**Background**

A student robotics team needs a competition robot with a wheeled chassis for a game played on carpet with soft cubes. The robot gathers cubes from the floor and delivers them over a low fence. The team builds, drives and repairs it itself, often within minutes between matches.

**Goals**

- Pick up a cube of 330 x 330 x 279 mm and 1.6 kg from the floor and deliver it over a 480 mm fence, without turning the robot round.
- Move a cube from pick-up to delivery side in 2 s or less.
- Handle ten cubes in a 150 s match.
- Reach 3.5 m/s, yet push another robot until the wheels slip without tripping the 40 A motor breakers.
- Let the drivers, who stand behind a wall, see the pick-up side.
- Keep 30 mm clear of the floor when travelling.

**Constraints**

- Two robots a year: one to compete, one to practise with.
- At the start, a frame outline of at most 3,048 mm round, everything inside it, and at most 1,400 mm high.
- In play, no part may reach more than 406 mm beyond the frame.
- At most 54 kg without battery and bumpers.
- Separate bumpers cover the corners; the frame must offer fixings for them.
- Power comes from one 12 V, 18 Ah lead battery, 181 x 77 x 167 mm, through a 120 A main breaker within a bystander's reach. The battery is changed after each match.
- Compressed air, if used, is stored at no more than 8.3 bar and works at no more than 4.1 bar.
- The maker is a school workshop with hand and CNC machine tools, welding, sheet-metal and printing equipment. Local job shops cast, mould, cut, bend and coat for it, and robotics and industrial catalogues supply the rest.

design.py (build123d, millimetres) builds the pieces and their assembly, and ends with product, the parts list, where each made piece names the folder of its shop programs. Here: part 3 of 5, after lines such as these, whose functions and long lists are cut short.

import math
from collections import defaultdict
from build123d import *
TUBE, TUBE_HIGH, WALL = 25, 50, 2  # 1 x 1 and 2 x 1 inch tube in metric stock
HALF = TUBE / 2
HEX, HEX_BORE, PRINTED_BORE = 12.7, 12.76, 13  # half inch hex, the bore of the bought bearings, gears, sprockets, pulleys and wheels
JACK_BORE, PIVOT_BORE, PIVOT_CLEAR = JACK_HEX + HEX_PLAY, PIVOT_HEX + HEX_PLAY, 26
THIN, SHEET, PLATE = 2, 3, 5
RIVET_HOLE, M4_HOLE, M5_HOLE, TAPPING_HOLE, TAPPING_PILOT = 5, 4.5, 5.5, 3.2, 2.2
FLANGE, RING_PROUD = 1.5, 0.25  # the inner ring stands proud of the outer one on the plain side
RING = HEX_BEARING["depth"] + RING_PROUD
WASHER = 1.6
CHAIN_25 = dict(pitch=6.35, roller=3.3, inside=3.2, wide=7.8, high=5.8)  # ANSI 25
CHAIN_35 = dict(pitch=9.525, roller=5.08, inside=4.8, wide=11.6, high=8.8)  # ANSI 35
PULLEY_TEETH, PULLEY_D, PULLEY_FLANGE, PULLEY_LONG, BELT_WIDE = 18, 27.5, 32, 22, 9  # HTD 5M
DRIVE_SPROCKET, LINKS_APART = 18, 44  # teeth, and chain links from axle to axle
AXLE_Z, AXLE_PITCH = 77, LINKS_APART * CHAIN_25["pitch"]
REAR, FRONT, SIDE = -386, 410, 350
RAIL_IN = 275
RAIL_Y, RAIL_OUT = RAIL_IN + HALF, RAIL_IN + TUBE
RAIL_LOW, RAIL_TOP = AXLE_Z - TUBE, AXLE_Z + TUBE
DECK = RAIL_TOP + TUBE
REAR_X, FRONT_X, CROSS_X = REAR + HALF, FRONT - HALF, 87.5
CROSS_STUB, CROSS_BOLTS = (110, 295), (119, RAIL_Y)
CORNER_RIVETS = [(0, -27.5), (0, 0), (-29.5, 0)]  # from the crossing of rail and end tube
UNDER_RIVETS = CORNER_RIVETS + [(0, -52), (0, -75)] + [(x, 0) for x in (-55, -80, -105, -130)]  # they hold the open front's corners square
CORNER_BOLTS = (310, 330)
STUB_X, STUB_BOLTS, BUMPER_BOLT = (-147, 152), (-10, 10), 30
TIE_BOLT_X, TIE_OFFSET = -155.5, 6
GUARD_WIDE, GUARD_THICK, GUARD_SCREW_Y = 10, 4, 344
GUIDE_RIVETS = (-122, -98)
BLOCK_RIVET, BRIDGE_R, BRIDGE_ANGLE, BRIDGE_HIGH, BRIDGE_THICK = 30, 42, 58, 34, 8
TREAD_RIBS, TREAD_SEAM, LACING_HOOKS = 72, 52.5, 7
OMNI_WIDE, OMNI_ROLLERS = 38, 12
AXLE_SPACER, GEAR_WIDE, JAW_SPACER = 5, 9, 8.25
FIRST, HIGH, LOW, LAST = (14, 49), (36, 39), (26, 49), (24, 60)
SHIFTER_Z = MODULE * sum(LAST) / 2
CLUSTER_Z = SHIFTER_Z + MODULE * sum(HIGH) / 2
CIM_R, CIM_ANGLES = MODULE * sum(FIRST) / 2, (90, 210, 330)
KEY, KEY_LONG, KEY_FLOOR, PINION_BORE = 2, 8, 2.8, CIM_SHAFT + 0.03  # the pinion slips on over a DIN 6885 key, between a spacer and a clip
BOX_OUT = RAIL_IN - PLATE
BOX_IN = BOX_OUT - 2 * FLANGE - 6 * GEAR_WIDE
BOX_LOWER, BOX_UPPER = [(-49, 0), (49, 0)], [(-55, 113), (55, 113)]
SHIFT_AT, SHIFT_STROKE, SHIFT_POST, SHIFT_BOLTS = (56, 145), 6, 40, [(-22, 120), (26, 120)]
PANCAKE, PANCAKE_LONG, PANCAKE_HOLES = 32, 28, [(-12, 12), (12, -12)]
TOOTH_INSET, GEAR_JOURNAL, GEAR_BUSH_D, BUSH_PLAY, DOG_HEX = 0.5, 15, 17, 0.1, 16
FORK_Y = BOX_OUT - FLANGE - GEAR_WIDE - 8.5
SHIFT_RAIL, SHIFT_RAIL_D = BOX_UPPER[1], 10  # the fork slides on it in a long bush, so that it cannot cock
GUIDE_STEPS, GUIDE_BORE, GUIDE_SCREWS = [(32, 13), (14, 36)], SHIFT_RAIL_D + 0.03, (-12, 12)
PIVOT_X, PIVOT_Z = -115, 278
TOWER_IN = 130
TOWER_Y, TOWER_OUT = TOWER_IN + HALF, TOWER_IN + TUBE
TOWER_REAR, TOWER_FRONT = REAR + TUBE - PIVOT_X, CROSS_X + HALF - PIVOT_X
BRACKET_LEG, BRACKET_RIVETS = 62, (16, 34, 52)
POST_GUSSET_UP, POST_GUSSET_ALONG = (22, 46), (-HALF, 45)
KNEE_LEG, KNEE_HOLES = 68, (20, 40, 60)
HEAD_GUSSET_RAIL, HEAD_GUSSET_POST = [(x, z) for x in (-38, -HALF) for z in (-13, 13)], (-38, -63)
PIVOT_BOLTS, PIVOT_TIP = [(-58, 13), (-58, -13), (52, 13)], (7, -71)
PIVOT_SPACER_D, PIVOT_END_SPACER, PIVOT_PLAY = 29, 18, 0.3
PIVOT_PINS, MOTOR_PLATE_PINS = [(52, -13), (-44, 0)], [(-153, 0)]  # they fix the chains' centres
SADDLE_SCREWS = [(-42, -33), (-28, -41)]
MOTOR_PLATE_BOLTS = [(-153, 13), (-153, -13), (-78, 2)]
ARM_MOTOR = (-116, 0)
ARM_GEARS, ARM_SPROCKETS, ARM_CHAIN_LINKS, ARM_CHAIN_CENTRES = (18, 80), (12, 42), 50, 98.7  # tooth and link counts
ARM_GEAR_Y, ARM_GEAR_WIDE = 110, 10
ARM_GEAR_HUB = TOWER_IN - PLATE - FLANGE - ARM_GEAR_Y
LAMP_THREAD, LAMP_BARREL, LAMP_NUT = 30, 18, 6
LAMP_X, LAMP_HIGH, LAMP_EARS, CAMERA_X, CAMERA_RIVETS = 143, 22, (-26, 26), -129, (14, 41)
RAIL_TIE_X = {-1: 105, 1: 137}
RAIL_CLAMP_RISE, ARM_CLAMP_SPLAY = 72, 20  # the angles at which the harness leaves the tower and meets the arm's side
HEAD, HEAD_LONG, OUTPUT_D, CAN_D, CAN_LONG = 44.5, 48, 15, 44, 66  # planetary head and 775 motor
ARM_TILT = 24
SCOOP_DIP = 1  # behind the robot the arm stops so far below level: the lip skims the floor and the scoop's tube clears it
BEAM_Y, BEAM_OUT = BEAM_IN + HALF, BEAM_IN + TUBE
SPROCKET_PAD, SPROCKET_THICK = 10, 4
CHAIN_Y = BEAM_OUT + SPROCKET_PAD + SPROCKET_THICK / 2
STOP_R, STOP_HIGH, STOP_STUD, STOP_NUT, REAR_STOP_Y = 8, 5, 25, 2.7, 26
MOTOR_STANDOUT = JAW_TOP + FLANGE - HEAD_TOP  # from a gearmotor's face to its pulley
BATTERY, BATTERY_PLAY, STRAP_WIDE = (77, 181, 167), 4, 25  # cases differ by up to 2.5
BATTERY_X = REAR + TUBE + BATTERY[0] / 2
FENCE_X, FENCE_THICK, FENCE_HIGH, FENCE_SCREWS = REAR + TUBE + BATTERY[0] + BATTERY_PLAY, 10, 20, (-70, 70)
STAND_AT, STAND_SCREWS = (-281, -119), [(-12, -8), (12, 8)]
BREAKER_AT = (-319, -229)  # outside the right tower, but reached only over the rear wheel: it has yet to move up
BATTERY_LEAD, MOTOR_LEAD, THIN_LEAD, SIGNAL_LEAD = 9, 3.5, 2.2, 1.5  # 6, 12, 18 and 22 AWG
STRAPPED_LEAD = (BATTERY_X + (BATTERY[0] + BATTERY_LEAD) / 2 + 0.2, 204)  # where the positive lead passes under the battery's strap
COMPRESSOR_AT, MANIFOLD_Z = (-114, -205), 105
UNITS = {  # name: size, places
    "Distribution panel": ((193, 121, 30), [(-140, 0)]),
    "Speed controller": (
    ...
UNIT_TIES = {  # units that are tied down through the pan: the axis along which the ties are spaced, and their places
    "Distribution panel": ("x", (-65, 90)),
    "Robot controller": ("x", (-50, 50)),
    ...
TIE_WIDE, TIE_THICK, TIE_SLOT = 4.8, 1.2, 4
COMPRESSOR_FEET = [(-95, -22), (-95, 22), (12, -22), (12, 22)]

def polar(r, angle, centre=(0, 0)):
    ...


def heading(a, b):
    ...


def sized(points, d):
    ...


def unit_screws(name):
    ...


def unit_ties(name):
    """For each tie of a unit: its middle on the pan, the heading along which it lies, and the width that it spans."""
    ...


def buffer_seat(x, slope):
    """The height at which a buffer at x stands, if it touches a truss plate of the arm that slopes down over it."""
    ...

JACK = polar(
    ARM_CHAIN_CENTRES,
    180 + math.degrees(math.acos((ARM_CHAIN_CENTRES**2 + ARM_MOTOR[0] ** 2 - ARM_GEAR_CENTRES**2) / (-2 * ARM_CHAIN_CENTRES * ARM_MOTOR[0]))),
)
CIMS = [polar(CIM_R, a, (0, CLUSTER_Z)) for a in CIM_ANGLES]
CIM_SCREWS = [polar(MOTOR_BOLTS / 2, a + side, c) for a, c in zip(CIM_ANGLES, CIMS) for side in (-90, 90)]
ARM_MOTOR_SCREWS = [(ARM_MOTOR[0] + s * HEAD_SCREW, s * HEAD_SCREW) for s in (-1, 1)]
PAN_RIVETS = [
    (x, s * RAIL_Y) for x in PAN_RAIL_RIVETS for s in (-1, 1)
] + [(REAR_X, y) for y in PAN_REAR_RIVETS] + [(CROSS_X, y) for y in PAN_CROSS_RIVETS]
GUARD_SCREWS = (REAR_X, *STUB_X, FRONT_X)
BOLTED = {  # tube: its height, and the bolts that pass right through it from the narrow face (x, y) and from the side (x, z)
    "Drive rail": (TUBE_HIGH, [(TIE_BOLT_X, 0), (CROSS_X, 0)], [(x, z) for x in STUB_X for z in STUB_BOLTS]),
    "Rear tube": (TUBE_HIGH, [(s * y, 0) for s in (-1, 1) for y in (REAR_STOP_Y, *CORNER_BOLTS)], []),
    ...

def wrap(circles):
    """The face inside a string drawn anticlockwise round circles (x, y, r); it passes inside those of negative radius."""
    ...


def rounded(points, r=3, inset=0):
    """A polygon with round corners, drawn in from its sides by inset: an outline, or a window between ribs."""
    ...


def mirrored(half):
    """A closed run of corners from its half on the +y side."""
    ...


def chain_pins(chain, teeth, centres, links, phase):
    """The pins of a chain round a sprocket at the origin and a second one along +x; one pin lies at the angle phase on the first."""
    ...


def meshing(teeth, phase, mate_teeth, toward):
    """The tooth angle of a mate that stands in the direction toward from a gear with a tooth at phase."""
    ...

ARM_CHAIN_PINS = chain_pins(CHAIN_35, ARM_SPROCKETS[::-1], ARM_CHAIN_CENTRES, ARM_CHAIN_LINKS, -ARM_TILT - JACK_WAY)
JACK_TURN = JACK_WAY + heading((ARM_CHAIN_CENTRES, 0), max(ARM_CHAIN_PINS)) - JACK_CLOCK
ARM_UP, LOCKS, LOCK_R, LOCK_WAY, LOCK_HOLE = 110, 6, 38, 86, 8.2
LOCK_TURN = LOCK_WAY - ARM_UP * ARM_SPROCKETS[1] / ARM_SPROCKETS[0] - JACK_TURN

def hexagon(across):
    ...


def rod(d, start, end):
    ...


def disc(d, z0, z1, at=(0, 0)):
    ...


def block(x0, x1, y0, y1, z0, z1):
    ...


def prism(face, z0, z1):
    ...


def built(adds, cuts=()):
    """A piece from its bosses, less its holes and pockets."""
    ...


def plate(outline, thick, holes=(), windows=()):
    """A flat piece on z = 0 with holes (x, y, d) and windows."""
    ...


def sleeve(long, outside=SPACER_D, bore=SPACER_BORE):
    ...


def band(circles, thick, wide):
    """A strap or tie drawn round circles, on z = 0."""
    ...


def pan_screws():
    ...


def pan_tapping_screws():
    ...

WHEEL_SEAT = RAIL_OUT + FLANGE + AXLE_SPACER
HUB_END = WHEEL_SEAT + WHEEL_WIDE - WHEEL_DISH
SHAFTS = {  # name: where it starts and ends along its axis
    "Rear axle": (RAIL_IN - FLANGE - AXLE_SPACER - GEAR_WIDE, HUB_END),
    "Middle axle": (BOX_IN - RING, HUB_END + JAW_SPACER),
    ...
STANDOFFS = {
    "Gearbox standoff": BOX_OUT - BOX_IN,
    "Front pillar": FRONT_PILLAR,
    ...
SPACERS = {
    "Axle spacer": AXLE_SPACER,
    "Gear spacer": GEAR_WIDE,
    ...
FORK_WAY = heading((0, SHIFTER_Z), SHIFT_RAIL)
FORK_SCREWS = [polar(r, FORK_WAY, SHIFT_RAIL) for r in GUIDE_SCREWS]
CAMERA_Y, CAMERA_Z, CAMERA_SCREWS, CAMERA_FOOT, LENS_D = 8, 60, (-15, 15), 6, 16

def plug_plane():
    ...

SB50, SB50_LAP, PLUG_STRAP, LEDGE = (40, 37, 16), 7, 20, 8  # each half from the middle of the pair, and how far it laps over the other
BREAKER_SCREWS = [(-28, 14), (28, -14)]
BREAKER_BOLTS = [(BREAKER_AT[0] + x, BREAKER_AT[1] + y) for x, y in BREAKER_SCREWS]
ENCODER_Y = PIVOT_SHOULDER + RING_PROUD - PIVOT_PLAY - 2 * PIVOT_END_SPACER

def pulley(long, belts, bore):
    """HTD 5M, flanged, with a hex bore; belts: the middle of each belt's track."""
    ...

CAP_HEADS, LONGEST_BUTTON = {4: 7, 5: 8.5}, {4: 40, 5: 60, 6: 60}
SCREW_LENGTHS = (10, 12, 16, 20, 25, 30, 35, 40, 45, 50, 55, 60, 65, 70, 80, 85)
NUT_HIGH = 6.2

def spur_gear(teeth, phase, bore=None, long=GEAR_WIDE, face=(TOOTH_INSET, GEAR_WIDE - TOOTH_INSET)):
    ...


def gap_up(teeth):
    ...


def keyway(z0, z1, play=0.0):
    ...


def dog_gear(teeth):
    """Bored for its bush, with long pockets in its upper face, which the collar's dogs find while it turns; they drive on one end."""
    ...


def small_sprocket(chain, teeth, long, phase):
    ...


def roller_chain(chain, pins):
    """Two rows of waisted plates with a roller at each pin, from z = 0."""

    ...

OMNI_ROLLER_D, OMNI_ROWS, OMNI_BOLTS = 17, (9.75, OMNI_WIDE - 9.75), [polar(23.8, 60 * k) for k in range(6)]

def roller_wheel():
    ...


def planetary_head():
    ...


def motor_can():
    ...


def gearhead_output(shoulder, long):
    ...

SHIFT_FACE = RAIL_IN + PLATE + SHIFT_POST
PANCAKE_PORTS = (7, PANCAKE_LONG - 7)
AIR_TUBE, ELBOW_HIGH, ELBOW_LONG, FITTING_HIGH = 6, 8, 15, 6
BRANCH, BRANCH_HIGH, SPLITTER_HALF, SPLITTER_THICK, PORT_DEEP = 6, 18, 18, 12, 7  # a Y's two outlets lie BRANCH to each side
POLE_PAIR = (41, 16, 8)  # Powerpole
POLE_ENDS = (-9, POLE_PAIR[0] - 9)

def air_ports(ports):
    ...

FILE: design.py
def make_battery_strap():
    """Over the battery and its positive lead, round the fence and the rear tube, and under the pan."""
    front, top, under = FENCE_X + FENCE_THICK, RAIL_LOW + BATTERY[2], RAIL_LOW - SHEET
    path = [(FENCE_X - BATTERY_PLAY, top), (REAR + TUBE, top), (REAR, RAIL_TOP), (REAR, under), (front, under), (front, RAIL_LOW + FENCE_HIGH)]
    return band(sized(path, 0.03) + [(*STRAPPED_LEAD, BATTERY_LEAD / 2 + 0.2)], 1.5, STRAP_WIDE)


BATTERY_POSTS, POST_D, POST_HIGH, BOOT = [(22, s * 68) for s in (-1, 1)], 12, 9, 2
LUG_WAYS = [Vector(polar(1, a)) for a in (-60, 0)]  # the negative lug is turned toward the plug
BOOT_NECK = 16  # from a terminal to where its lead leaves the boot
BOOT_BORE = POST_D - 0.4  # the rubber is stretched over the post


def make_battery():
    x, y, z = BATTERY
    return built([block(-x / 2, x / 2, -y / 2, y / 2, 0, z)] + [disc(POST_D, z, z + POST_HIGH, p) for p in BATTERY_POSTS])


def make_terminal_boot():
    """It grips a battery post and covers the lug; the lead leaves toward +x."""
    z = BATTERY_LEAD / 2 + BOOT + 0.5
    cap = prism(rounded(mirrored([(s * (POST_D / 2 + BOOT), 7 + BOOT) for s in (-1, 1)]), BOOT), 0, 2 * z)
    neck = rod(BATTERY_LEAD + 2 * BOOT, (0, 0, z), (BOOT_NECK, 0, z))
    return built([cap, neck], [disc(BOOT_BORE, 0, POST_HIGH), rod(BATTERY_LEAD, (0, 0, z), (BOOT_NECK, 0, z))])


def make_stud_boot():
    """It grips a breaker's stud and covers the lug; the lead leaves upward."""
    return built([disc(BATTERY_LEAD + 2 * BOOT + 1, 0, STUD_HIGH + 8)], [disc(STUD_D, 0, STUD_HIGH), disc(BATTERY_LEAD, STUD_HIGH, STUD_HIGH + 8)])


def make_battery_plug():
    """One of the two like halves, from the middle of the pair: its lower lip laps under the other's."""
    long, half, z = SB50[0], SB50[1] / 2, SB50[2] / 2
    ribs = [block(x, x + 1.5, s * half - 1, s * half + 1, -z, z) for x in range(14, 38, 4) for s in (-1, 1)]
    mouths = [rod(10, (long, s * 8, 0), (long - 6, s * 8, 0)) for s in (-1, 1)]
    holes = [disc(3.6, -z, z, (22, s * 9.5)) for s in (-1, 1)]
    return built([block(SB50_LAP, long, -half, half, -z, z), block(-SB50_LAP, SB50_LAP, -half, half, -z, 0)], ribs + mouths + holes)


BREAKER_STUDS, BREAKER_BASE, STUD_D, STUD_HIGH = [(-27, -12), (27, 12)], 6, 6, 18


def make_main_breaker():
    body = [block(-36, 36, -22, 22, 0, BREAKER_BASE), prism(rounded(mirrored([(-19, 21), (19, 21)]), 8), BREAKER_BASE, 34), disc(9, 34, 39)]
    studs = [disc(STUD_D, BREAKER_BASE, BREAKER_BASE + STUD_HIGH, p) for p in BREAKER_STUDS]
    return built(body + studs, [disc(M5_HOLE, 0, BREAKER_BASE, p) for p in BREAKER_SCREWS])


UNIT_THREAD = 11
VALVES = (-31.5, -10.5, 10.5, 31.5)  # shift, punch, roller arm, jaws
MANIFOLD_END, MANIFOLD_BACK = -130, 22
SOCKETS = {  # x, y, z, length and width of each keyed socket
    "Speed controller": [(s * 29.5, 0, 25, 10, 12) for s in (-1, 1)],
    "Robot controller": [(63, y, 35, 8, 8) for y in (-50, -38, -26, -14, 4, 20, 38, 50)] + [(25, -60, 32, 14, 7)],
    "Gyro": [(0, 6, 14, 14, 7)],
    "Radio": [(10, -44, 25, 9, 9), (-20, 43, 25, 14, 11)],
}
AIR_PORTS = {  # tapped ports, and the way each looks
    "Valve bank": [((end * 18, y, 44), (0, 0, 1)) for y in VALVES for end in (-1, 1)] + [((0, 45, 9), (0, 1, 0))],
    "Air regulator": [((0, s * 18, 10), (0, s, 0)) for s in (1, -1)],
    "Brass manifold": [((-110, 0, -8), (0, 0, -1)), ((-110, MANIFOLD_BACK + 7, 0), (0, 1, 0))],
}


def header(x, y, z, long, wide):
    """A socket on a face at z, with the rib that keys its plug."""
    return [block(x - long / 2, x + long / 2, y - wide / 2, y + wide / 2, z, z + 4), block(x - 1, x + 1, y, y + wide / 2 + 1, z, z + 4)]


def unit(name, details=()):
    x, y, z = UNITS[name][0]
    case = prism(rounded([(-x / 2, -y / 2), (x / 2, -y / 2), (x / 2, y / 2), (-x / 2, y / 2)], 4), 0, z)
    sockets = SOCKETS.get(name, [])
    mouths = [block(x - long / 2 + 1, x + long / 2 - 1, y - wide / 2 + 1, y + wide / 2 - 1, z, z + 4) for x, y, z, long, wide in sockets]
    return built(
        [case, *details, *(part for socket in sockets for part in header(*socket))],
        [disc(4, 0, UNIT_THREAD, p) for p in unit_screws(name)] + mouths + air_ports(AIR_PORTS.get(name, [])),
    )


def make_distribution_panel():
    breakers = [block(x, x + 8, y, y + 24, 30, 46) for x in range(-56, 90, 19) for y in (-32, 8)]
    return unit("Distribution panel", breakers + [block(-60, 87, y, y + 14, 30, 38) for y in (-58, 44)] + [block(-94, -70, -24, 24, 30, 42)])


def make_speed_controller():
    return unit("Speed controller", [block(-24, 24, y, y + 2, 25, 28) for y in range(-11, 12, 5)])


def make_robot_controller():
    return unit("Robot controller", [block(-42, 42, -45, 45, 32, 36)] + [block(x, x + 9, -55, 55, 32, 35) for x in (-68, 59)])


def make_gyro():
    return unit("Gyro")


def make_radio():
    return unit("Radio", [block(-27, 27, -25, 25, 25, 27)])


def make_radio_regulator():
    return unit("Radio regulator", [block(-22, 22, y, y + 9, 20, 25) for y in (-22, 13)])


def make_pneumatic_module():
    return unit("Pneumatic module", [block(-28, 28, y, y + 9, 20, 25) for y in (-24, 15)])


def make_valve_bank():
    return unit("Valve bank", [block(-28, 28, y - 7.5, y + 7.5, 18, 44) for y in VALVES])


def make_air_regulator():
    gauges = [rod(d, (0, s * a, 46), (0, s * b, 46)) for s in (-1, 1) for d, a, b in ((10, 0, 20), (38, 20, 38))]
    return unit("Air regulator", [disc(30, 30, 66), disc(26, 66, 82), *gauges])


COMPRESSOR_PORT = -22


def make_compressor():
    feet = [disc(14, 0, 10, p) for p in COMPRESSOR_FEET] + [block(-102, 19, -24, 24, 10, 14), block(-90, -40, -12, 12, 14, 22)]
    motor = [rod(54, (-108, 0, 46), (-25, 0, 46)), rod(44, (-113, 0, 46), (-108, 0, 46)), block(-25, 24, -24, 24, 14, 70)]
    head = [disc(42, 70, 75), disc(34, 75, 98), disc(32, 98, 118), disc(14, 118, 123), rod(16, (0, 0, MANIFOLD_Z), (COMPRESSOR_PORT, 0, MANIFOLD_Z))]
    fins = [block(14, 21, -1, 1, 98, 116).rotate(Axis.Z, a) for a in range(-140, 141, 20)]
    return built(
        feet + motor + head + fins,
        [disc(4, 0, UNIT_THREAD, p) for p in COMPRESSOR_FEET] + [rod(10, (COMPRESSOR_PORT, 0, MANIFOLD_Z), (COMPRESSOR_PORT + 10, 0, MANIFOLD_Z))],
    )


def make_brass_manifold():
    """Brass tees on nipples, from the compressor's port toward -x, with the relief valve standing and the vent cock behind."""
    run = [
        rod(10, (8, 0, 0), (MANIFOLD_END, 0, 0)),
        rod(10, (-114, 0, 0), (-114, MANIFOLD_BACK, 0)),
        rod(10, (-114, MANIFOLD_BACK, 0), (-212, MANIFOLD_BACK, 0)),
    ]
    tees = [block(-92, -62, -8, 8, -8, 8), block(MANIFOLD_END, -100, -8, 8, -8, 8)] + [
        block(a, b, MANIFOLD_BACK - 7, MANIFOLD_BACK + 7, -7, 7) for a, b in ((-128, -104), (-166, -140), (-190, -174), (-210, -196))
    ]
    relief = [disc(11, 0, 62, (-77, 0))] + [prism(hexagon(a), z0, z1).moved(Pos(-77, 0)) for a, z0, z1 in ((16, 8, 22), (14, 30, 40), (15, 50, 65))]
    return built(
        run + tees + relief + [block(-186, -178, MANIFOLD_BACK - 4, MANIFOLD_BACK + 18, 7, 10)],
        [rod(10, (MANIFOLD_END, 0, 0), (MANIFOLD_END + 10, 0, 0)), *air_ports(AIR_PORTS["Brass manifold"])],
    )


def make_pressure_switch():
    return built([disc(10, -8, 6), prism(hexagon(21), 6, 22), disc(24, 22, 42), block(-8, 8, -1, 1, 42, 48)])


def make_lamp_body():
    return built([disc(LAMP_THREAD, -LAMP_BARREL - LAMP_NUT, 0), disc(35, 0, 14)])


def make_lamp_nut():
    return sleeve(LAMP_NUT, 38, LAMP_THREAD)


def make_lamp_lens():
    with BuildPart() as lens:
        add(disc(41, 14, 44))
        fillet(lens.edges().sort_by(Axis.Z)[-1], 15)
    return lens.part


def make_camera():
    """From its front face, out of which the lens stands toward -z."""
    case = [prism(rounded(mirrored([(-16, 21), (16, 21)]), 6), 0, 20), disc(LENS_D, -PLATE - 4, 0)]
    return built(case, [disc(4, 0, 13, (0, z)) for z in CAMERA_SCREWS] + [disc(LENS_D - 4, -PLATE - 4, -PLATE - 3)])


def make_axle_encoder():
    return plate(rounded([(-19, -11), (19, -11), (19, 11), (-19, 11)], 5), 8, [(s * 14, 0, TAPPING_HOLE) for s in (-1, 1)])


def make_magnet_screw():
    return built([disc(6, -12, 0), prism(hexagon(10), 0, 9.9)])


TAB = 2  # thickness of a clamp, and of the arm encoder's torque arm


def make_arm_encoder():
    """From the rail's face; its rotor carries it, and a torque arm goes under one of the pivot plate's nuts."""
    torque_arm = plate(wrap([(0, 0, 14), (*PIVOT_BOLTS[2], 7)]), TAB, [(*PIVOT_BOLTS[2], M5_HOLE)])
    return built([disc(48, 0, 11), torque_arm], [disc(PIVOT_SPACER_D + 0.1, 0, 11), disc(34.1, 2.95, 8.05)])


def make_encoder_rotor():
    end = TOWER_IN - ENCODER_Y
    return built([disc(PIVOT_SPACER_D, end - PIVOT_END_SPACER, end), disc(34, 3, 8)], [prism(hexagon(PIVOT_BORE), -PIVOT_END_SPACER, end)])


CLAMPS = {"Cable clamp": (8, 15), "Harness clamp": (26, 31)}  # the loop's bore, and its distance from the hole


def clamp_eye(name):
    bore, reach = CLAMPS[name]
    return Vector(0, -reach, bore / 2 + TAB)


def p_clamp(name):
    (bore, reach), centre, half = CLAMPS[name], clamp_eye(name), Vector(5, 0, 0)
    tab = plate(wrap([(0, 0, 6), (0, 1 - reach, 6)]), TAB, [(0, 0, M5_HOLE)])
    return built([tab, rod(bore + 2 * TAB, centre - half, centre + half)], [rod(bore, centre - 2 * half, centre + 2 * half)])


def make_cable_clamp():
    return p_clamp("Cable clamp")


def make_harness_clamp():
    return p_clamp("Harness clamp")


def make_drive_chain():
    return roller_chain(CHAIN_25, chain_pins(CHAIN_25, (DRIVE_SPROCKET, DRIVE_SPROCKET), AXLE_PITCH, 2 * LINKS_APART + DRIVE_SPROCKET, 90))


def make_arm_chain():
    return roller_chain(CHAIN_35, ARM_CHAIN_PINS)


def make_drive_sprocket():
    return small_sprocket(CHAIN_25, DRIVE_SPROCKET, GEAR_WIDE, 90)


def make_motor_pinion():
    return built([spur_gear(FIRST[0], 0, Face(Wire.make_circle(PINION_BORE / 2)))], [keyway(0, GEAR_WIDE, 0.02)])


def make_first_gear():
    return spur_gear(FIRST[1], -90)


def make_high_pinion():
    return spur_gear(HIGH[0], -90)


def make_high_gear():
    return dog_gear(HIGH[1])


def make_low_pinion():
    return spur_gear(LOW[0], -90)


def make_last_pinion():
    return spur_gear(LAST[0], -90)


def make_axle_gear():
    return spur_gear(LAST[1], gap_up(LAST[1]))


def make_arm_pinion():
    return spur_gear(ARM_GEARS[0], 0, long=ARM_GEAR_HUB, face=(0, ARM_GEAR_WIDE))


def make_arm_gear():
    holes = [disc(LOCK_HOLE, 0, ARM_GEAR_WIDE, polar(LOCK_R, LOCK_TURN + 360 * k / LOCKS)) for k in range(LOCKS)]
    return built([spur_gear(ARM_GEARS[1], 0, long=ARM_GEAR_HUB, face=(0, ARM_GEAR_WIDE))], holes)


def make_arm_gearhead():
    return planetary_head()


def make_arm_motor():
    return motor_can()


def make_intake_gearhead():
    return planetary_head()


def make_intake_motor():
    return motor_can()


def make_arm_output():
    return gearhead_output(TUBE + PLATE - RING, RING + FLANGE + ARM_GEAR_HUB)


def make_intake_output():
    return gearhead_output(MOTOR_STANDOUT, PULLEY_LONG)


def make_belt_pulley():
    return pulley(PULLEY_LONG, [PULLEY_LONG / 2], HEX_BORE)


def make_green_wheel():
    return roller_wheel()


def make_red_wheel():
    return roller_wheel()


def make_grey_wheel():
    return roller_wheel()


def make_low_gear():
    return dog_gear(LOW[1])


def make_rubber_stop():
    return built([disc(5, -STOP_STUD, 0), disc(2 * STOP_R, 0, STOP_HIGH), Solid.make_sphere(STOP_R, Plane((0, 0, STOP_HIGH)), angle1=0)])


# ================================================================ putting it together
X, Y, Z = Vector(1, 0, 0), Vector(0, 1, 0), Vector(0, 0, 1)
SIDES = {-1: "right", 1: "left"}
TOWER = Pos(PIVOT_X, 0, PIVOT_Z)
ARM = TOWER * Rot(0, ARM_TILT, 0)
PLACES, BODIES, MARKS = defaultdict(list), defaultdict(list, frame=[]), {}
ORDER, JOINS, JOINTS, COUPLES, LOOPS, DRIVES, STOPS = [], [], [], [], [], [], []


def slant(angle):
    """A direction in the side view."""
    x, z = polar(1, angle)
    return Vector(x, 0, z)


class Bench:
    """Places copies in a frame of its own, and notes each one's body and its step in the order of assembly."""

    def __init__(self, frame=Location(), body="frame", steps=ORDER):
        self.frame, self.body, self.steps = frame, body, steps

    def point(self, at):
        return [round(v, 3) for v in (self.frame * Pos(Vector(at))).position]

    def way(self, way):
        return [round(v, 5) for v in (self.frame * Pos(Vector(way))).position - self.frame.position]

    def on(self, body=None, frame=Location()):
        return Bench(self.frame * frame, body or self.body, self.steps)

    def aside(self, name, body=None):
        self.steps.append({"group": name, "steps": (steps := [])})
        return Bench(self.frame, body or self.body, steps)

    def place(self, name, at, z=Z, x=None):
        PLACES[name].append(self.frame * Plane(at, x_dir=x or (Y if abs(z.X) > 0.99 else X), z_dir=z).location)
        BODIES[self.body].append(copy := f"{name}-{len(PLACES[name])}")
        return copy

    def step(self, copies, way, travel=40):
        if isinstance(way, str):
            self.steps.append({"put": copies, "in_place": way})
        else:
            self.steps.append({"put": copies, "from": self.way(way), "travel": travel} if self.steps else {"put": copies})
        return copies

    def put(self, name, at, z=Z, x=None, way=None, travel=40):
        return self.step([self.place(name, at, z, x)], way or z, travel)[0]

    def put_all(self, name, points, z=Z, x=None, way=None, travel=40):
        return self.step([self.place(name, at, z, x) for at in points], way or z, travel)

    def across(self, name, at, s, y, thick, turn=0, way=None, travel=40):
        """A flat piece in the side view, from y outward on side s."""
        return self.put(name, (at[0], max(s * y, s * (y + thick)), at[1]), -Y, slant(turn), way or s * Y, travel)

    def put_tube(self, name, at, z=Z, x=None, way=None):
        """A tube with a sleeve, set in retaining compound, wherever a bolt will pass through it."""
        high, down, across = BOLTED[name]
        g = self.aside(group := f"{name.lower()} {len(PLACES[name]) + 1}").on(frame=Plane(at, x_dir=x or X, z_dir=z).location)
        copy = g.put(name, (0, 0, 0))
        for points, deep, axis in ((plan(down, high / 2), high, Z), (side_view(across, HALF), TUBE, Y)):
            if points:
                for crush in g.put_all("Short sleeve" if deep == TUBE else "Long sleeve", points, -axis, way=axis, travel=deep):
                    join(crush, copy, "glue")
        self.step([f"@{group}"], way or z)
        return copy

    def put_clamp(self, name, at, z, x, way=None):
        """Gives the point and the direction in which cables pass through its loop."""
        self.put(name, at, z, x, way)
        return self.on(frame=Plane(at, x_dir=x, z_dir=z).location).end(clamp_eye(name), -X)

    def rivets(self, points, z, grip=SHEET + WALL):
        return self.put_all(f"Rivet {grip:g}", points, z, travel=grip + 6)

    def screws(self, points, z, long, size=5):
        return self.put_all(f"{'Screw' if long <= LONGEST_BUTTON[size] else 'Cap screw'} M{size}x{long}", points, z, travel=long + 1)

    def tapping(self, points, z, long):
        return self.put_all(f"Tapping screw {long}", points, z, travel=long + 1)

    def bolts(self, points, z, grip, room=3):
        long = next(n for n in SCREW_LENGTHS if n >= grip + NUT_HIGH + 0.5)
        self.screws(points, z, long)
        self.put_all("Lock nut", [Vector(p) - z * grip for p in points], -z, travel=round(long - grip + room))

    def shaft_end(self, at, z, washer="Washer", screw="Screw M6x12"):
        self.put(washer, at, z)
        self.put(screw, Vector(at) + z * WASHER, z, travel=13)

    def bearing(self, at, z, body, x=None, way=None, kind="Hex bearing", travel=9):
        """With its flange on the face at 'at', which looks along z."""
        return self.step([self.place(f"{kind} outer", at, -z, x), self.on(body).place(f"{kind} inner", at, -z, x)], way or z, travel)[0]

    def elbow(self, at, z, x):
        self.step([self.place(name, at, z, x) for name in ("Air elbow", "Release collar")], z, 6)
        return self.end(Vector(at) + z * ELBOW_HIGH + x * (ELBOW_LONG + 3), x)

    def fitting(self, at, z, name="Valve fitting", travel=7):
        self.put(name, at, z, travel=travel)
        return self.end(Vector(at) + z * FITTING_HIGH, z)

    def branch(self, at, z, x=X, travel=7):
        self.put("Branch fitting", at, z, x, travel=travel)
        return {s: self.end(Vector(at) + z * BRANCH_HIGH + x * s * BRANCH, z) for s in SIDES}

    def motor_plug(self, at, z, x):
        """Gives the copy, and the ends of its fixed and its free half."""
        copy = self.put("Motor plug", at, z, x, travel=10)
        return copy, [self.end(Vector(at) + z * POLE_PAIR[2] / 2 + x * (end - 3 * way), way * x) for end, way in zip(POLE_ENDS, (-1, 1))]

    def end(self, at, way):
        """A terminal or port, and the way its cable leaves it."""
        return self.body, Vector(self.point(at)), Vector(self.way(way))

    def via(self, *points):
        return [(self.body, Vector(self.point(p)), None) for p in points]

    def joint(self, name, at, axis, kind="hinge", moves=None, **more):
        JOINTS.append({"name": name, "type": kind, "on": self.body, "moves": moves or name, "at": self.point(at), "axis": self.way(axis), **more})
        return self.on(moves or name)


def side_view(points, y):
    return [(p[0], y, p[1]) for p in points]


def plan(points, z, s=1):
    return [(p[0], s * p[1], z) for p in points]


def join(a, b, how="press"):
    JOINS.append([a, b, how])


def geared(follows, drive, teeth, between):
    COUPLES.append({"follows": follows, "drive": drive, "ratio": -teeth[1] / teeth[0], "between": between})


def belted(follows, drive, between, belt):
    COUPLES.append({"follows": follows, "drive": drive, "between": between, "belt": belt})

def fit_frame(b):
    rails = {-1: b.put_tube("Drive rail", (0, -RAIL_Y, AXLE_Z), -Z)}
    b.put_tube("Rear tube", (REAR_X, 0, AXLE_Z), x=Y, way=-X)
    rails[1] = b.put_tube("Drive rail", (0, RAIL_Y, AXLE_Z), way=Y)
    for s in SIDES:
        b.put_tube("Front stub", (FRONT_X, 0, AXLE_Z), x=s * Y, way=X)
        for end, x, name, holes, z, face in (
            (-1, REAR_X, "Corner gusset", CORNER_RIVETS, RAIL_TOP, 1),
            (1, FRONT_X, "Corner gusset", CORNER_RIVETS, RAIL_TOP, 1),
            (1, FRONT_X, "Under gusset", UNDER_RIVETS, RAIL_LOW, -1),
        ):
            b.put(name, (x, s * RAIL_Y, z + SHEET * (face != end * s) * face), end * s * Z, end * X, face * Z)
            b.rivets([(x + end * dx, s * (RAIL_Y + dy), z + face * SHEET) for dx, dy in holes], face * Z)
        for x in STUB_X:
            b.put_tube("Stub spacer", (x, s * (RAIL_OUT + HALF), AXLE_Z), s * Y, Z)
            b.put("Side stub", (x, s * (SIDE - HALF), AXLE_Z), s * Y, Z)
            b.put("Stub plug", (x, s * (SIDE - HALF), AXLE_Z), s * Y, Z, Z, 72)
            b.bolts([(x, s * SIDE, AXLE_Z + z) for z in STUB_BOLTS], s * Y, SIDE - RAIL_IN)
        b.put("Bearing block", (AXLE_PITCH, s * RAIL_IN, AXLE_Z), -s * Y, s * X)
        b.rivets([(AXLE_PITCH + k * BLOCK_RIVET, s * (RAIL_IN - SHEET), AXLE_Z) for k in (-1, 1)], -s * Y)
        fit_post(b, s, "Rear post", REAR_X, TOWER_IN + TUBE_HIGH, RAIL_TOP, 1)
    return rails


def fit_gearbox(bench, s):
    # Three motors, a cluster shaft, a dog shifter in high gear, and the middle axle
    side, out = SIDES[s], s * Y
    b = bench.aside(f"{side} gearbox").on(frame=Pos(0, 0, AXLE_Z))
    shafts = {"axle": (0, 0), "shifter": (0, SHIFTER_Z), "cluster": (0, CLUSTER_Z)}
    axle = b.joint(f"{side} drive", (0, s * RAIL_Y, 0), Y, moves=f"{side} middle wheel")
    shifter, low, high, cluster = (
        b.joint(f"{side} {name}", (0, s * (BOX_IN + 24), z), Y)
        for name, z in (("shifter", SHIFTER_Z), ("low gear", SHIFTER_Z), ("high gear", SHIFTER_Z), ("cluster", CLUSTER_Z))
    )
    shift = b.joint(f"{side} shift", (SHIFT_AT[0], s * SHIFT_FACE, SHIFT_AT[1]), -out, "slide", range=[0, SHIFT_STROKE])
    row = lambda k: BOX_IN + FLANGE + k * GEAR_WIDE
    inner = b.across("Gearbox inner plate", (0, 0), s, BOX_IN - PLATE, PLATE)
    for (x, z), on, kind in zip(shafts.values(), (axle, shifter, cluster), ("Hex bearing", "Small bearing", "Small bearing")):
        join(b.bearing((x, s * BOX_IN, z), out, on.body, kind=kind), inner)
    b.put_all("Gearbox standoff", side_view(BOX_LOWER + BOX_UPPER[:1], s * BOX_IN), out)
    b.put("Shift rail", *side_view([SHIFT_RAIL], s * BOX_IN), out)
    b.screws(side_view(BOX_LOWER + BOX_UPPER, s * (BOX_IN - PLATE)), -out, 16)
    pinions = []
    for k, (at, angle) in enumerate(zip(CIMS, CIM_ANGLES), 1):
        face, turn = (at[0], s * (BOX_IN - PLATE), at[1]), meshing(FIRST[1], -90, FIRST[0], angle)
        rotor = b.joint(f"{side} rotor {k}", face, Y)
        motor = b.step([b.place("Drive motor", face, out, slant(angle)), rotor.place("Drive rotor", face, out, slant(turn))], -out)
        b.screws(side_view(CIM_SCREWS[2 * k - 2 : 2 * k], s * BOX_IN), out, 12)
        rotor.put("Pinion spacer", *side_view([at], s * row(0)), -out, way=out)
        rotor.put("Motor key", *side_view([at], s * (row(0) + TOOTH_INSET)), out, slant(turn), slant(turn), 5)
        pinions.append(rotor.across("Motor pinion", at, s, row(0), GEAR_WIDE, turn))
        join(rotor.put("Pinion clip", *side_view([at], s * row(1)), out), motor[1], "clamp")
        if k == 1:
            DRIVES.append({"joint": f"{side} drive", "by": motor, "rated": 11.5, "peak": 37, "speed": 3370, "brake": False})
    cluster.put("Cluster shaft", (0, s * row(0), CLUSTER_Z), out)
    axle.put("Middle axle", (0, s * SHAFTS["Middle axle"][0], 0), out)
    axle.shaft_end((0, s * SHAFTS["Middle axle"][0], 0), -out)
    stack = lambda on, shaft, k, name: on.across(name, shafts[shaft], s, row(k), GEAR_WIDE, travel=150 if on is axle else 70)
    first = stack(cluster, "cluster", 0, "First gear")
    on_shifter = lambda y: (0, s * y, SHIFTER_Z)
    stack(axle, "axle", 0, "Gear spacer"), stack(cluster, "cluster", 1, "Gear spacer")
    axle_gear, low_pinion = stack(axle, "axle", 1, "Axle gear"), stack(cluster, "cluster", 2, "Low pinion")
    for k in (2, 3):
        stack(axle, "axle", k, "Gear spacer"), stack(cluster, "cluster", k + 1, "Gear spacer")

    def free_gear(on, body, name, y, z):
        """A dog gear on its bush; its pockets look along z."""
        g = on.aside(body, body)
        gear = g.put(name, on_shifter(y), z, -z.Y * X)
        join(g.put("Gear bush", Vector(on_shifter(y)) + z * BUSH_PLAY, z), gear)
        on.step([f"@{body}"], -z)
        return gear

    g = shifter.aside(f"{side} shifter")
    g.put("Shifter shaft", on_shifter(row(0)), out)
    low_gear = free_gear(g, low.body, "Low gear", row(2), out)
    last_pinion = g.across("Last pinion", shafts["shifter"], s, row(1), GEAR_WIDE, way=-out)
    g.across("Gear spacer", shafts["shifter"], s, row(0), GEAR_WIDE, way=-out)
    groove = on_shifter(FORK_Y + PLATE / 2)
    dog = g.joint(f"{side} collar", groove, -out, "slide", range=[0, SHIFT_STROKE])
    collar = dog.put("Shifter collar", groove, -Y, way=out)
    f = g.aside(f"{side} fork", shift.body)
    f.across("Shift fork", (0, 0), s, FORK_Y, PLATE)
    f.put("Fork guide", *side_view([SHIFT_RAIL], s * (FORK_Y + PLATE + GUIDE_STEPS[0][1])), -out, slant(FORK_WAY), out)
    f.screws(side_view(FORK_SCREWS, s * FORK_Y), -out, 12, 4)
    g.step([f"@{side} fork"], slant(FORK_WAY))
    b.step([f"@{side} shifter"], out, 70)
    LOOPS.append({"between": [dog.body, shift.body], "at": b.point(groove), "axis": b.way(Y)})
    sprockets = [stack(axle, "axle", k, "Drive sprocket") for k in (4, 5)]
    high_pinion, high_gear = stack(cluster, "cluster", 5, "High pinion"), free_gear(b, high.body, "High gear", row(6), -out)
    rings = [
        b.bearing((x, s * BOX_OUT, z), -out, on.body, way=out, kind=kind)
        for (x, z), on, kind in zip(shafts.values(), (axle, shifter, cluster), ("Hex bearing", "Large bearing", "Large bearing"))
    ]
    g = b.aside(f"{side} outer plate")
    outer = g.across("Gearbox outer plate", (0, 0), s, BOX_OUT, PLATE)
    for ring in rings:
        join(ring, outer)
    posts, face = [(SHIFT_AT[0] + x, SHIFT_AT[1] + z) for x, z in PANCAKE_HOLES], Vector(SHIFT_AT[0], s * SHIFT_FACE, SHIFT_AT[1])
    g.across("Shift plate", (0, 0), s, RAIL_IN, PLATE)
    g.bolts(side_view(SHIFT_BOLTS, s * BOX_OUT), -out, 2 * PLATE)
    g.put_all("Shift post", side_view(posts, s * (RAIL_IN + PLATE)), out)
    ram = g.step([g.place("Shift cylinder", face, out, -s * X), g.on(shift.body).place("Shift piston", face, out)], out, 70)
    g.screws(side_view(posts, s * RAIL_IN), -out, 55, 4)
    MARKS[f"{side} shift"] = [g.elbow(face + out * y + Z * PANCAKE / 2, Z, x) for y, x in zip(PANCAKE_PORTS, (-out, (-X - out).normalized()))]
    b.step([f"@{side} outer plate"], out, 80)
    b.screws(side_view(BOX_UPPER, s * RAIL_IN), out, 16)
    shift.screws(side_view([SHIFT_AT], s * FORK_Y), -out, 12, 4)
    bench.step([f"@{side} gearbox"], -out, 75)
    bench.on(frame=Pos(0, 0, AXLE_Z)).put_all("Screw M5x16", side_view(BOX_LOWER, s * (RAIL_IN + WALL)), out)
    geared(shifter.body, f"{side} drive", LAST, [last_pinion, axle_gear])
    COUPLES.append({"follows": high.body, "drive": shifter.body, "ratio": 1, "between": [high_gear, collar]})
    geared(cluster.body, high.body, HIGH, [high_pinion, high_gear])
    geared(low.body, cluster.body, LOW[::-1], [low_gear, low_pinion])
    for k, pinion in enumerate(pinions, 1):
        geared(f"{side} rotor {k}", cluster.body, FIRST, [pinion, first])
    DRIVES.append({"joint": shift.body, "by": ram, "rated": 95, "peak": 116, "speed": 60, "brake": False})
    return sprockets


def fit_wheels(bench, s, rail, sprockets):
    side, out, b = SIDES[s], s * Y, bench.on(frame=Pos(0, 0, AXLE_Z))
    at = lambda x, y: (x, s * y, 0)
    for name, x, spacers, driver in (("rear", -AXLE_PITCH, 0, sprockets[1]), ("middle", 0, 0, None), ("front", AXLE_PITCH, 1, sprockets[0])):
        shaft = f"{name.capitalize()} axle"
        w = b.joint(f"{side} {name} wheel", at(x, RAIL_Y), Y) if driver else b.on(f"{side} middle wheel")
        join(b.bearing(at(x, RAIL_OUT), out, w.body), rail)
        if driver:
            join(b.bearing(at(x, RAIL_IN), -out, w.body, travel=20), rail)
            w.put(shaft, at(x, SHAFTS[shaft][0]), out, travel=60)
            y = RAIL_IN - FLANGE - AXLE_SPACER
            w.across("Axle spacer", (x, 0), s, y, AXLE_SPACER, way=-out)
            for piece in ["Gear spacer"] * spacers + ["Drive sprocket"]:
                sprocket = w.across(piece, (x, 0), s, y := y - GEAR_WIDE, GEAR_WIDE, way=-out)
            w.shaft_end(at(x, y), -out, screw="Magnet screw" if name == "front" else "Screw M6x12")
            belted(
                w.body,
                f"{side} drive",
                [sprocket, driver],
                b.across("Drive chain", (min(x, 0), 0), s, y + (GEAR_WIDE - CHAIN_25["wide"]) / 2, CHAIN_25["wide"], way="threaded"),
            )
        if name == "front":
            fit_axle_encoder(b, s)
            hub = Vector(at(x, RAIL_OUT + FLANGE))
            parts = w.step(
                [w.place("Omni hub", hub, out)] + [w.place("Omni rollers", hub + out * y, out, slant(-s * 15 * k)) for k, y in enumerate(OMNI_ROWS)],
                out,
            )
            w.screws([hub + out * (OMNI_WIDE - 2) + Vector(dx, 0, dz) for dx, dz in OMNI_BOLTS], out, 12)
            MARKS[w.body] = parts[1:]
        else:
            w.put("Axle spacer", at(x, RAIL_OUT + FLANGE), out)
            wheel = w.put("Traction wheel", at(x, WHEEL_SEAT), out)
            MARKS[w.body] = [w.put("Tread", at(x, WHEEL_SEAT), out, way="wound")]
            join(MARKS[w.body][0], wheel, "glue")
            join(w.put("Tread lacing", at(x, WHEEL_SEAT), out, way=slant(-s * TREAD_SEAM), travel=8), MARKS[w.body][0], "crimp")
            if name == "middle":
                w.put("Wheel spacer", at(x, HUB_END), out)
        w.shaft_end(at(x, SHAFTS[shaft][1]), out)


def fit_axle_encoder(b, s):
    side, out = SIDES[s], s * Y
    foot, lean = Vector(AXLE_PITCH, s * (RAIL_IN - SHEET), 0), slant(90 + s * (BRIDGE_ANGLE - 90))
    b.put("Encoder bridge", foot, -out, lean)
    b.tapping([foot + out * SHEET + lean * k * BRIDGE_R for k in (-1, 1)], out, 13)
    b.put("Axle encoder", foot - out * BRIDGE_HIGH, -out, lean)
    b.tapping([foot - out * (BRIDGE_HIGH + 8) + lean * k * 14 for k in (-1, 1)], -out, 16)
    MARKS[f"{side} encoder"] = b.end(foot - out * (BRIDGE_HIGH + 4) + lean * 19, lean)


def fit_deck(b):
    """The belly pan, the cross members, and the corner blocks and guard strips."""
    under = RAIL_LOW - SHEET
    fit_electrics(b.aside("belly pan"))
    b.step(["@belly pan"], -Z, 230)
    b.put_tube("Cross tube", (CROSS_X, 0, AXLE_Z), x=Y, way=X)
    b.rivets(plan(PAN_RIVETS, under), -Z)
    for s in SIDES:
        out = s * Y
        g = b.aside(f"{SIDES[s]} front post")
        g.put_tube("Cross stub", (CROSS_X, 0, RAIL_TOP + HALF), x=out)
        fit_post(g, s, "Front post", CROSS_X, TOWER_OUT, DECK, -1)
        b.step([f"@{SIDES[s]} front post"], X)
        b.bolts(plan([(CROSS_X, y) for y in CROSS_BOLTS], DECK, s), Z, DECK - under)
        for x in (REAR_X, FRONT_X):
            for name, way in (("Corner block", Z), ("Corner plug", out)):
                b.put(name, (x, s * SIDE, RAIL_TOP + HALF), x=out, way=way, travel=55)
            b.bolts(plan([(x, y) for y in CORNER_BOLTS], DECK, s), Z, DECK - RAIL_LOW)
        b.put_tube("Stub tie", (TIE_BOLT_X + TIE_OFFSET, s * RAIL_Y, RAIL_TOP + HALF), s * Z, out, Z)
        b.bolts([(TIE_BOLT_X, s * RAIL_Y, DECK)], Z, DECK - under)
        b.put("Guard strip", (0, s * SIDE, DECK + GUARD_THICK * (s < 0)), s * Z, way=Z)
        b.tapping([(x, s * GUARD_SCREW_Y, DECK + GUARD_THICK) for x in GUARD_SCREWS], Z, 16)
        for name, x, y, slope in (("Front pillar", CROSS_X, s * BEAM_Y, ARM_TILT), ("Rear pillar", REAR_X, s * REAR_STOP_Y, SCOOP_DIP)):
            b.put(name, (x, y, RAIL_TOP))
            b.screws([(x, y, under)], -Z, 65)
            g = b.aside(group := f"{SIDES[s]} {name.lower()}'s buffer")
            MARKS[name] = g.put("Rubber stop", (x, y, buffer_seat(x, slope)))
            g.put("Stop nut", (x, y, RAIL_TOP + STANDOFFS[name]), way=-Z)
            b.step([f"@{group}"], Z)
    guide = b.put("Chain guide", (0, -RAIL_Y, RAIL_TOP))
    for rivet in b.rivets([(x, -RAIL_Y, RAIL_TOP + 4) for x in GUIDE_RIVETS], Z, 4 + WALL):
        join(rivet, guide, "stake")
    battery = b.put("Battery", (BATTERY_X, 0, RAIL_LOW), travel=60)
    for (x, y), way in zip(BATTERY_POSTS, LUG_WAYS):
        join(b.put("Terminal boot", (BATTERY_X + x, y, RAIL_LOW + BATTERY[2]), x=way), battery)
    strap = b.across("Battery strap", (0, 0), 1, -STRAP_WIDE / 2, STRAP_WIDE, way="tied")
    join(strap, battery, "tie"), join(strap, "Belly pan-1", "tie")


def fit_electrics(b):
    under = RAIL_LOW - SHEET
    b.put("Belly pan", (0, 0, under))
    b.put("Main breaker", (*BREAKER_AT, RAIL_LOW))
    b.bolts(plan(BREAKER_BOLTS, under), -Z, SHEET + BREAKER_BASE)
    for boot in b.put_all("Stud boot", [(BREAKER_AT[0] + x, BREAKER_AT[1] + y, RAIL_LOW + BREAKER_BASE) for x, y in BREAKER_STUDS]):
        join(boot, "Main breaker-1")
    for name, (_, places) in UNITS.items():
        units = b.put_all(name, plan(places, RAIL_LOW), travel=60)
        for at, way, _ in unit_ties(name) if name in UNIT_TIES else []:
            along = Vector(polar(1, way))
            tie = b.put(f"{name} tie", Vector(*at, RAIL_LOW) - along.cross(Z) * TIE_WIDE / 2, along.cross(Z), along, "tied")
            join(tie, units[0], "tie")
    b.put("Compressor", (*COMPRESSOR_AT, RAIL_LOW))
    b.screws(plan(pan_screws(), under), -Z, 12, 4)
    port = Vector(COMPRESSOR_AT[0] + COMPRESSOR_PORT, COMPRESSOR_AT[1], RAIL_LOW + MANIFOLD_Z)
    b.put("Brass manifold", port, way=-X, travel=10)
    b.put("Pressure switch", port + X * MANIFOLD_END, -X, travel=10)
    for name, branched, travel in (("Valve bank", (0, 1), 7), ("Air regulator", (), 30), ("Brass manifold", (1,), 7)):
        home = Vector(*UNITS[name][1][0], RAIL_LOW) if name in UNITS else port
        MARKS[name] = [
            (b.branch if k in branched else b.fitting)(home + Vector(at), Vector(way), travel=travel) for k, (at, way) in enumerate(AIR_PORTS[name])
        ]
    b.put("Battery fence", (FENCE_X, 0, RAIL_LOW))
    stand = b.put("Power stand", (*STAND_AT, RAIL_LOW))
    b.tapping(plan(pan_tapping_screws(), under), -Z, 13)
    plug = b.on(frame=plug_plane().location)  # with its strap undone, the robot's half pulls off outward
    halves = [plug.put("Battery plug", (0, 0, 0), way * Z, way * X, Z) for way in (1, -1)]
    strap = plug.put("Plug strap", -X * PLUG_STRAP / 2, X, way="tied")
    for held in (*halves, stand):
        join(strap, held, "tie")


def fit_post(b, s, name, x, y, z, face):
    """A post on a tube, with its bent bracket outside and its gusset on the side that looks along face."""
    out, deep = s * Y, TUBE_HIGH if name == "Rear post" else TUBE
    b.put_tube(name, (x, s * (y - deep / 2), z), out, Z, Z)
    b.put("Post bracket", (x, s * y, z), x=out, way=Z)
    b.rivets([(x, s * (y + d), z + SHEET) for d in BRACKET_RIVETS], Z)
    b.rivets([(x, s * (y + SHEET), z + d) for d in BRACKET_RIVETS], out)
    gusset = b.put("Post gusset", (x + face * (HALF + SHEET * (face != s)), s * y, z), s * X, out, face * X, 5)
    for rivet in b.rivets(
        [
            (x + face * (HALF + SHEET), s * (y + dy), z + dz)
            for dy, dz in [(-HALF, d) for d in POST_GUSSET_UP] + [(d, -HALF) for d in POST_GUSSET_ALONG]
        ],
        face * X,
    ):
        join(rivet, gusset, "stake")


def gearmotor(b, output, use, face, z, x=None, turn=None):
    """A 775 motor on its planetary head, with the shaft along z."""
    return [b.place(f"{use} gearhead", face, z, x), b.place(f"{use} motor", face, z, x), b.on(output).place(f"{use} output", face, z, turn)]


def fit_tower(bench, s):
    side, out, b = SIDES[s], s * Y, bench.on(frame=TOWER)
    g = b.aside(f"{side} top rail")
    rail = g.put_tube("Top rail", (0, s * TOWER_Y, 0))
    knee = (TOWER_REAR, s * (TOWER_IN - SHEET), -TUBE)
    g.put("Knee bracket", knee, out, X if s > 0 else -Z, -Z)
    g.bolts([(TOWER_REAR + x, s * TOWER_Y, TUBE) for x in KNEE_HOLES], Z, TUBE_HIGH + SHEET)
    MARKS[f"{side} pivot plate"] = g.across("Pivot plate", (0, 0), s, TOWER_OUT, PLATE)
    for dowel in g.put_all("Spring pin", side_view(PIVOT_PINS, s * (TOWER_OUT + PLATE)), out):
        join(dowel, MARKS[f"{side} pivot plate"])
    g.bolts(side_view(PIVOT_BOLTS[:1], s * (TOWER_OUT + PLATE)), out, TUBE + PLATE)
    g.bolts(side_view(PIVOT_BOLTS[1:2], s * TOWER_IN), -out, TUBE + PLATE)  # its flat head lies behind the arm's gear
    MARKS[f"{side} saddle"] = g.put(f"{side.capitalize()} tank saddle", (0, s * (TOWER_OUT + PLATE), 0), way=out)
    g.tapping(side_view(SADDLE_SCREWS, s * TOWER_OUT), -out, 13)
    if s > 0:
        MARKS["tower clamp"] = g.put_clamp("Harness clamp", *side_view([PIVOT_TIP], TOWER_OUT + PLATE), Y, -Z)
        g.step([g.place("Arm encoder", (0, TOWER_IN, 0), -Y), g.on("arm").place("Encoder rotor", (0, TOWER_IN, 0), -Y, slant(-ARM_TILT))], -Y)
        g.put("Camera mount", (CAMERA_X, TOWER_Y, TUBE))
        g.rivets([(CAMERA_X + x, TOWER_Y, TUBE + CAMERA_FOOT) for x in CAMERA_RIVETS], Z, CAMERA_FOOT + WALL)
        g.put("Camera", (CAMERA_X + PLATE, TOWER_Y + CAMERA_Y, TUBE + CAMERA_Z), X)
        g.screws([(CAMERA_X, TOWER_Y + CAMERA_Y, TUBE + CAMERA_Z + z) for z in CAMERA_SCREWS], -X, 16, 4)
        MARKS["rail clamp"] = g.put_clamp("Harness clamp", *side_view(PIVOT_BOLTS[2:], TOWER_OUT + PLATE), Y, slant(RAIL_CLAMP_RISE))
    else:
        MARKS["lamp clamp"] = g.put_clamp("Cable clamp", *side_view([PIVOT_TIP], -TOWER_OUT), Y, -X)
        g.put("Lamp holder", (LAMP_X, -TOWER_Y, TUBE))
        g.rivets([(LAMP_X + x, -TOWER_Y, TUBE + 4) for x in LAMP_EARS], Z, 4 + WALL)
        lamp = Vector(LAMP_X, -TOWER_Y, TUBE + LAMP_HIGH)
        g.step([g.place(name, lamp, -Y) for name in ("Lamp body", "Lamp lens")], -Y)
        g.put("Lamp nut", lamp + Y * LAMP_BARREL, Y)
    g.bolts(side_view([PIVOT_TIP], s * (TOWER_OUT + PLATE + TAB * (s > 0))), out, PLATE + TAB)
    g.bolts(side_view(PIVOT_BOLTS[2:], s * (TOWER_OUT + PLATE + TAB * (s > 0))), out, TUBE + PLATE + 2 * TAB * (s > 0))
    plate = g.across("Motor plate", (0, 0), s, TOWER_IN - PLATE, PLATE, way=-out)
    join(g.bearing((JACK[0], s * (TOWER_IN - PLATE), JACK[1]), -out, "jack shaft", slant(JACK_TURN)), plate)
    face, turn = (ARM_MOTOR[0], s * TOWER_OUT, 0), meshing(ARM_GEARS[1], JACK_TURN, ARM_GEARS[0], heading(JACK, ARM_MOTOR))
    output = g.joint(f"{side} arm motor", face, -Y)
    join(g.bearing(*side_view([ARM_MOTOR], s * (TOWER_IN - PLATE)), -out, output.body, slant(turn)), plate)
    join(g.put("Spring pin", *side_view(MOTOR_PLATE_PINS, s * (TOWER_IN - PLATE)), -out), plate)
    g.bolts(side_view(MOTOR_PLATE_BOLTS, s * (TOWER_IN - PLATE)), -out, TUBE + PLATE)
    motor = g.step(gearmotor(g, output.body, "Arm", face, -out, turn=slant(turn)), out, 50)
    g.screws(side_view(ARM_MOTOR_SCREWS, s * (TOWER_IN - PLATE)), -out, 40)
    MARKS[f"{side} arm pinion"] = output.put("Arm pinion", *side_view([ARM_MOTOR], s * ARM_GEAR_Y), out, slant(turn), -out)
    output.shaft_end((ARM_MOTOR[0], s * ARM_GEAR_Y, 0), -out)
    join(g.put("Motor cowl", Vector(face) + out * (HEAD_LONG + CAN_LONG + 14), out), motor[1], "glue")
    can = Vector(face) + out * (HEAD_LONG + 30)
    plug, MARKS[f"{side} arm plug"] = g.motor_plug(can + out * 10 - X * CAN_D / 2, -X, -out)
    tie = g.put("Motor tie", can, out, -X, "tied")
    join(tie, plug, "tie"), join(tie, motor[1], "tie")
    if s < 0:
        b.step([f"@{side} top rail"], Z, 80)
    else:  # it slides on to the jack shaft's end
        b.steps.append({"put": [f"@{side} top rail"], "path": [list(out * 12), list(Z * 80)]})
    b.bolts([(TOWER_REAR - TUBE, s * TOWER_Y, -TUBE - z) for z in KNEE_HOLES], -X, TUBE + SHEET)
    b.across("Tower gusset", (TOWER_FRONT, 0), s, TOWER_OUT, SHEET)
    b.bolts([(TOWER_FRONT + x, s * (TOWER_OUT + SHEET), z) for x, z in HEAD_GUSSET_RAIL + [(-HALF, z) for z in HEAD_GUSSET_POST]], out, TUBE + SHEET)
    join(b.put("Rail tie", (RAIL_TIE_X[s] - TIE_WIDE / 2, s * TOWER_Y, 0), X, way="tied"), rail, "tie")
    if s < 0:
        DRIVES.append({"joint": "arm", "by": motor[::2], "rated": 88, "peak": 245, "speed": 144, "brake": False})


def fit_jack_shaft(bench):
    """Sprockets, spacers and gears go on to the shaft on the bench, and the whole into the right tower's bearing."""
    b = bench.aside("jack shaft").on(frame=TOWER).joint("jack shaft", (JACK[0], 0, JACK[1]), -Y)
    b.put("Jack shaft", (JACK[0], 0, JACK[1]), Y, slant(JACK_TURN))
    b.across("Jack middle spacer", JACK, 1, SPROCKET_THICK / 2 - CHAIN_Y, SPACERS["Jack middle spacer"], travel=200)
    sprockets, gears = {}, {}
    for s in SIDES:
        sprockets[s] = b.across("Jack sprocket", JACK, s, CHAIN_Y - SPROCKET_THICK / 2, SPROCKET_THICK, JACK_TURN, travel=80)
        b.across("Jack side spacer", JACK, s, CHAIN_Y + SPROCKET_THICK / 2, SPACERS["Jack side spacer"], travel=80)
        gears[s] = b.put("Arm gear", (JACK[0], s * ARM_GEAR_Y, JACK[1]), s * Y, slant(JACK_TURN))
    bench.step(["@jack shaft"], Y, 20)
    return sprockets, gears


def fit_towers(bench):
    fit_tower(bench, -1)
    sprockets, gears = fit_jack_shaft(bench)
    fit_tower(bench, 1)
    for s, side in SIDES.items():
        bench.on("jack shaft", TOWER).shaft_end((JACK[0], s * SHAFTS["Jack shaft"][1], JACK[1]), s * Y)
        geared(f"{side} arm motor", "jack shaft", ARM_GEARS, [MARKS[f"{side} arm pinion"], gears[s]])
    return sprockets
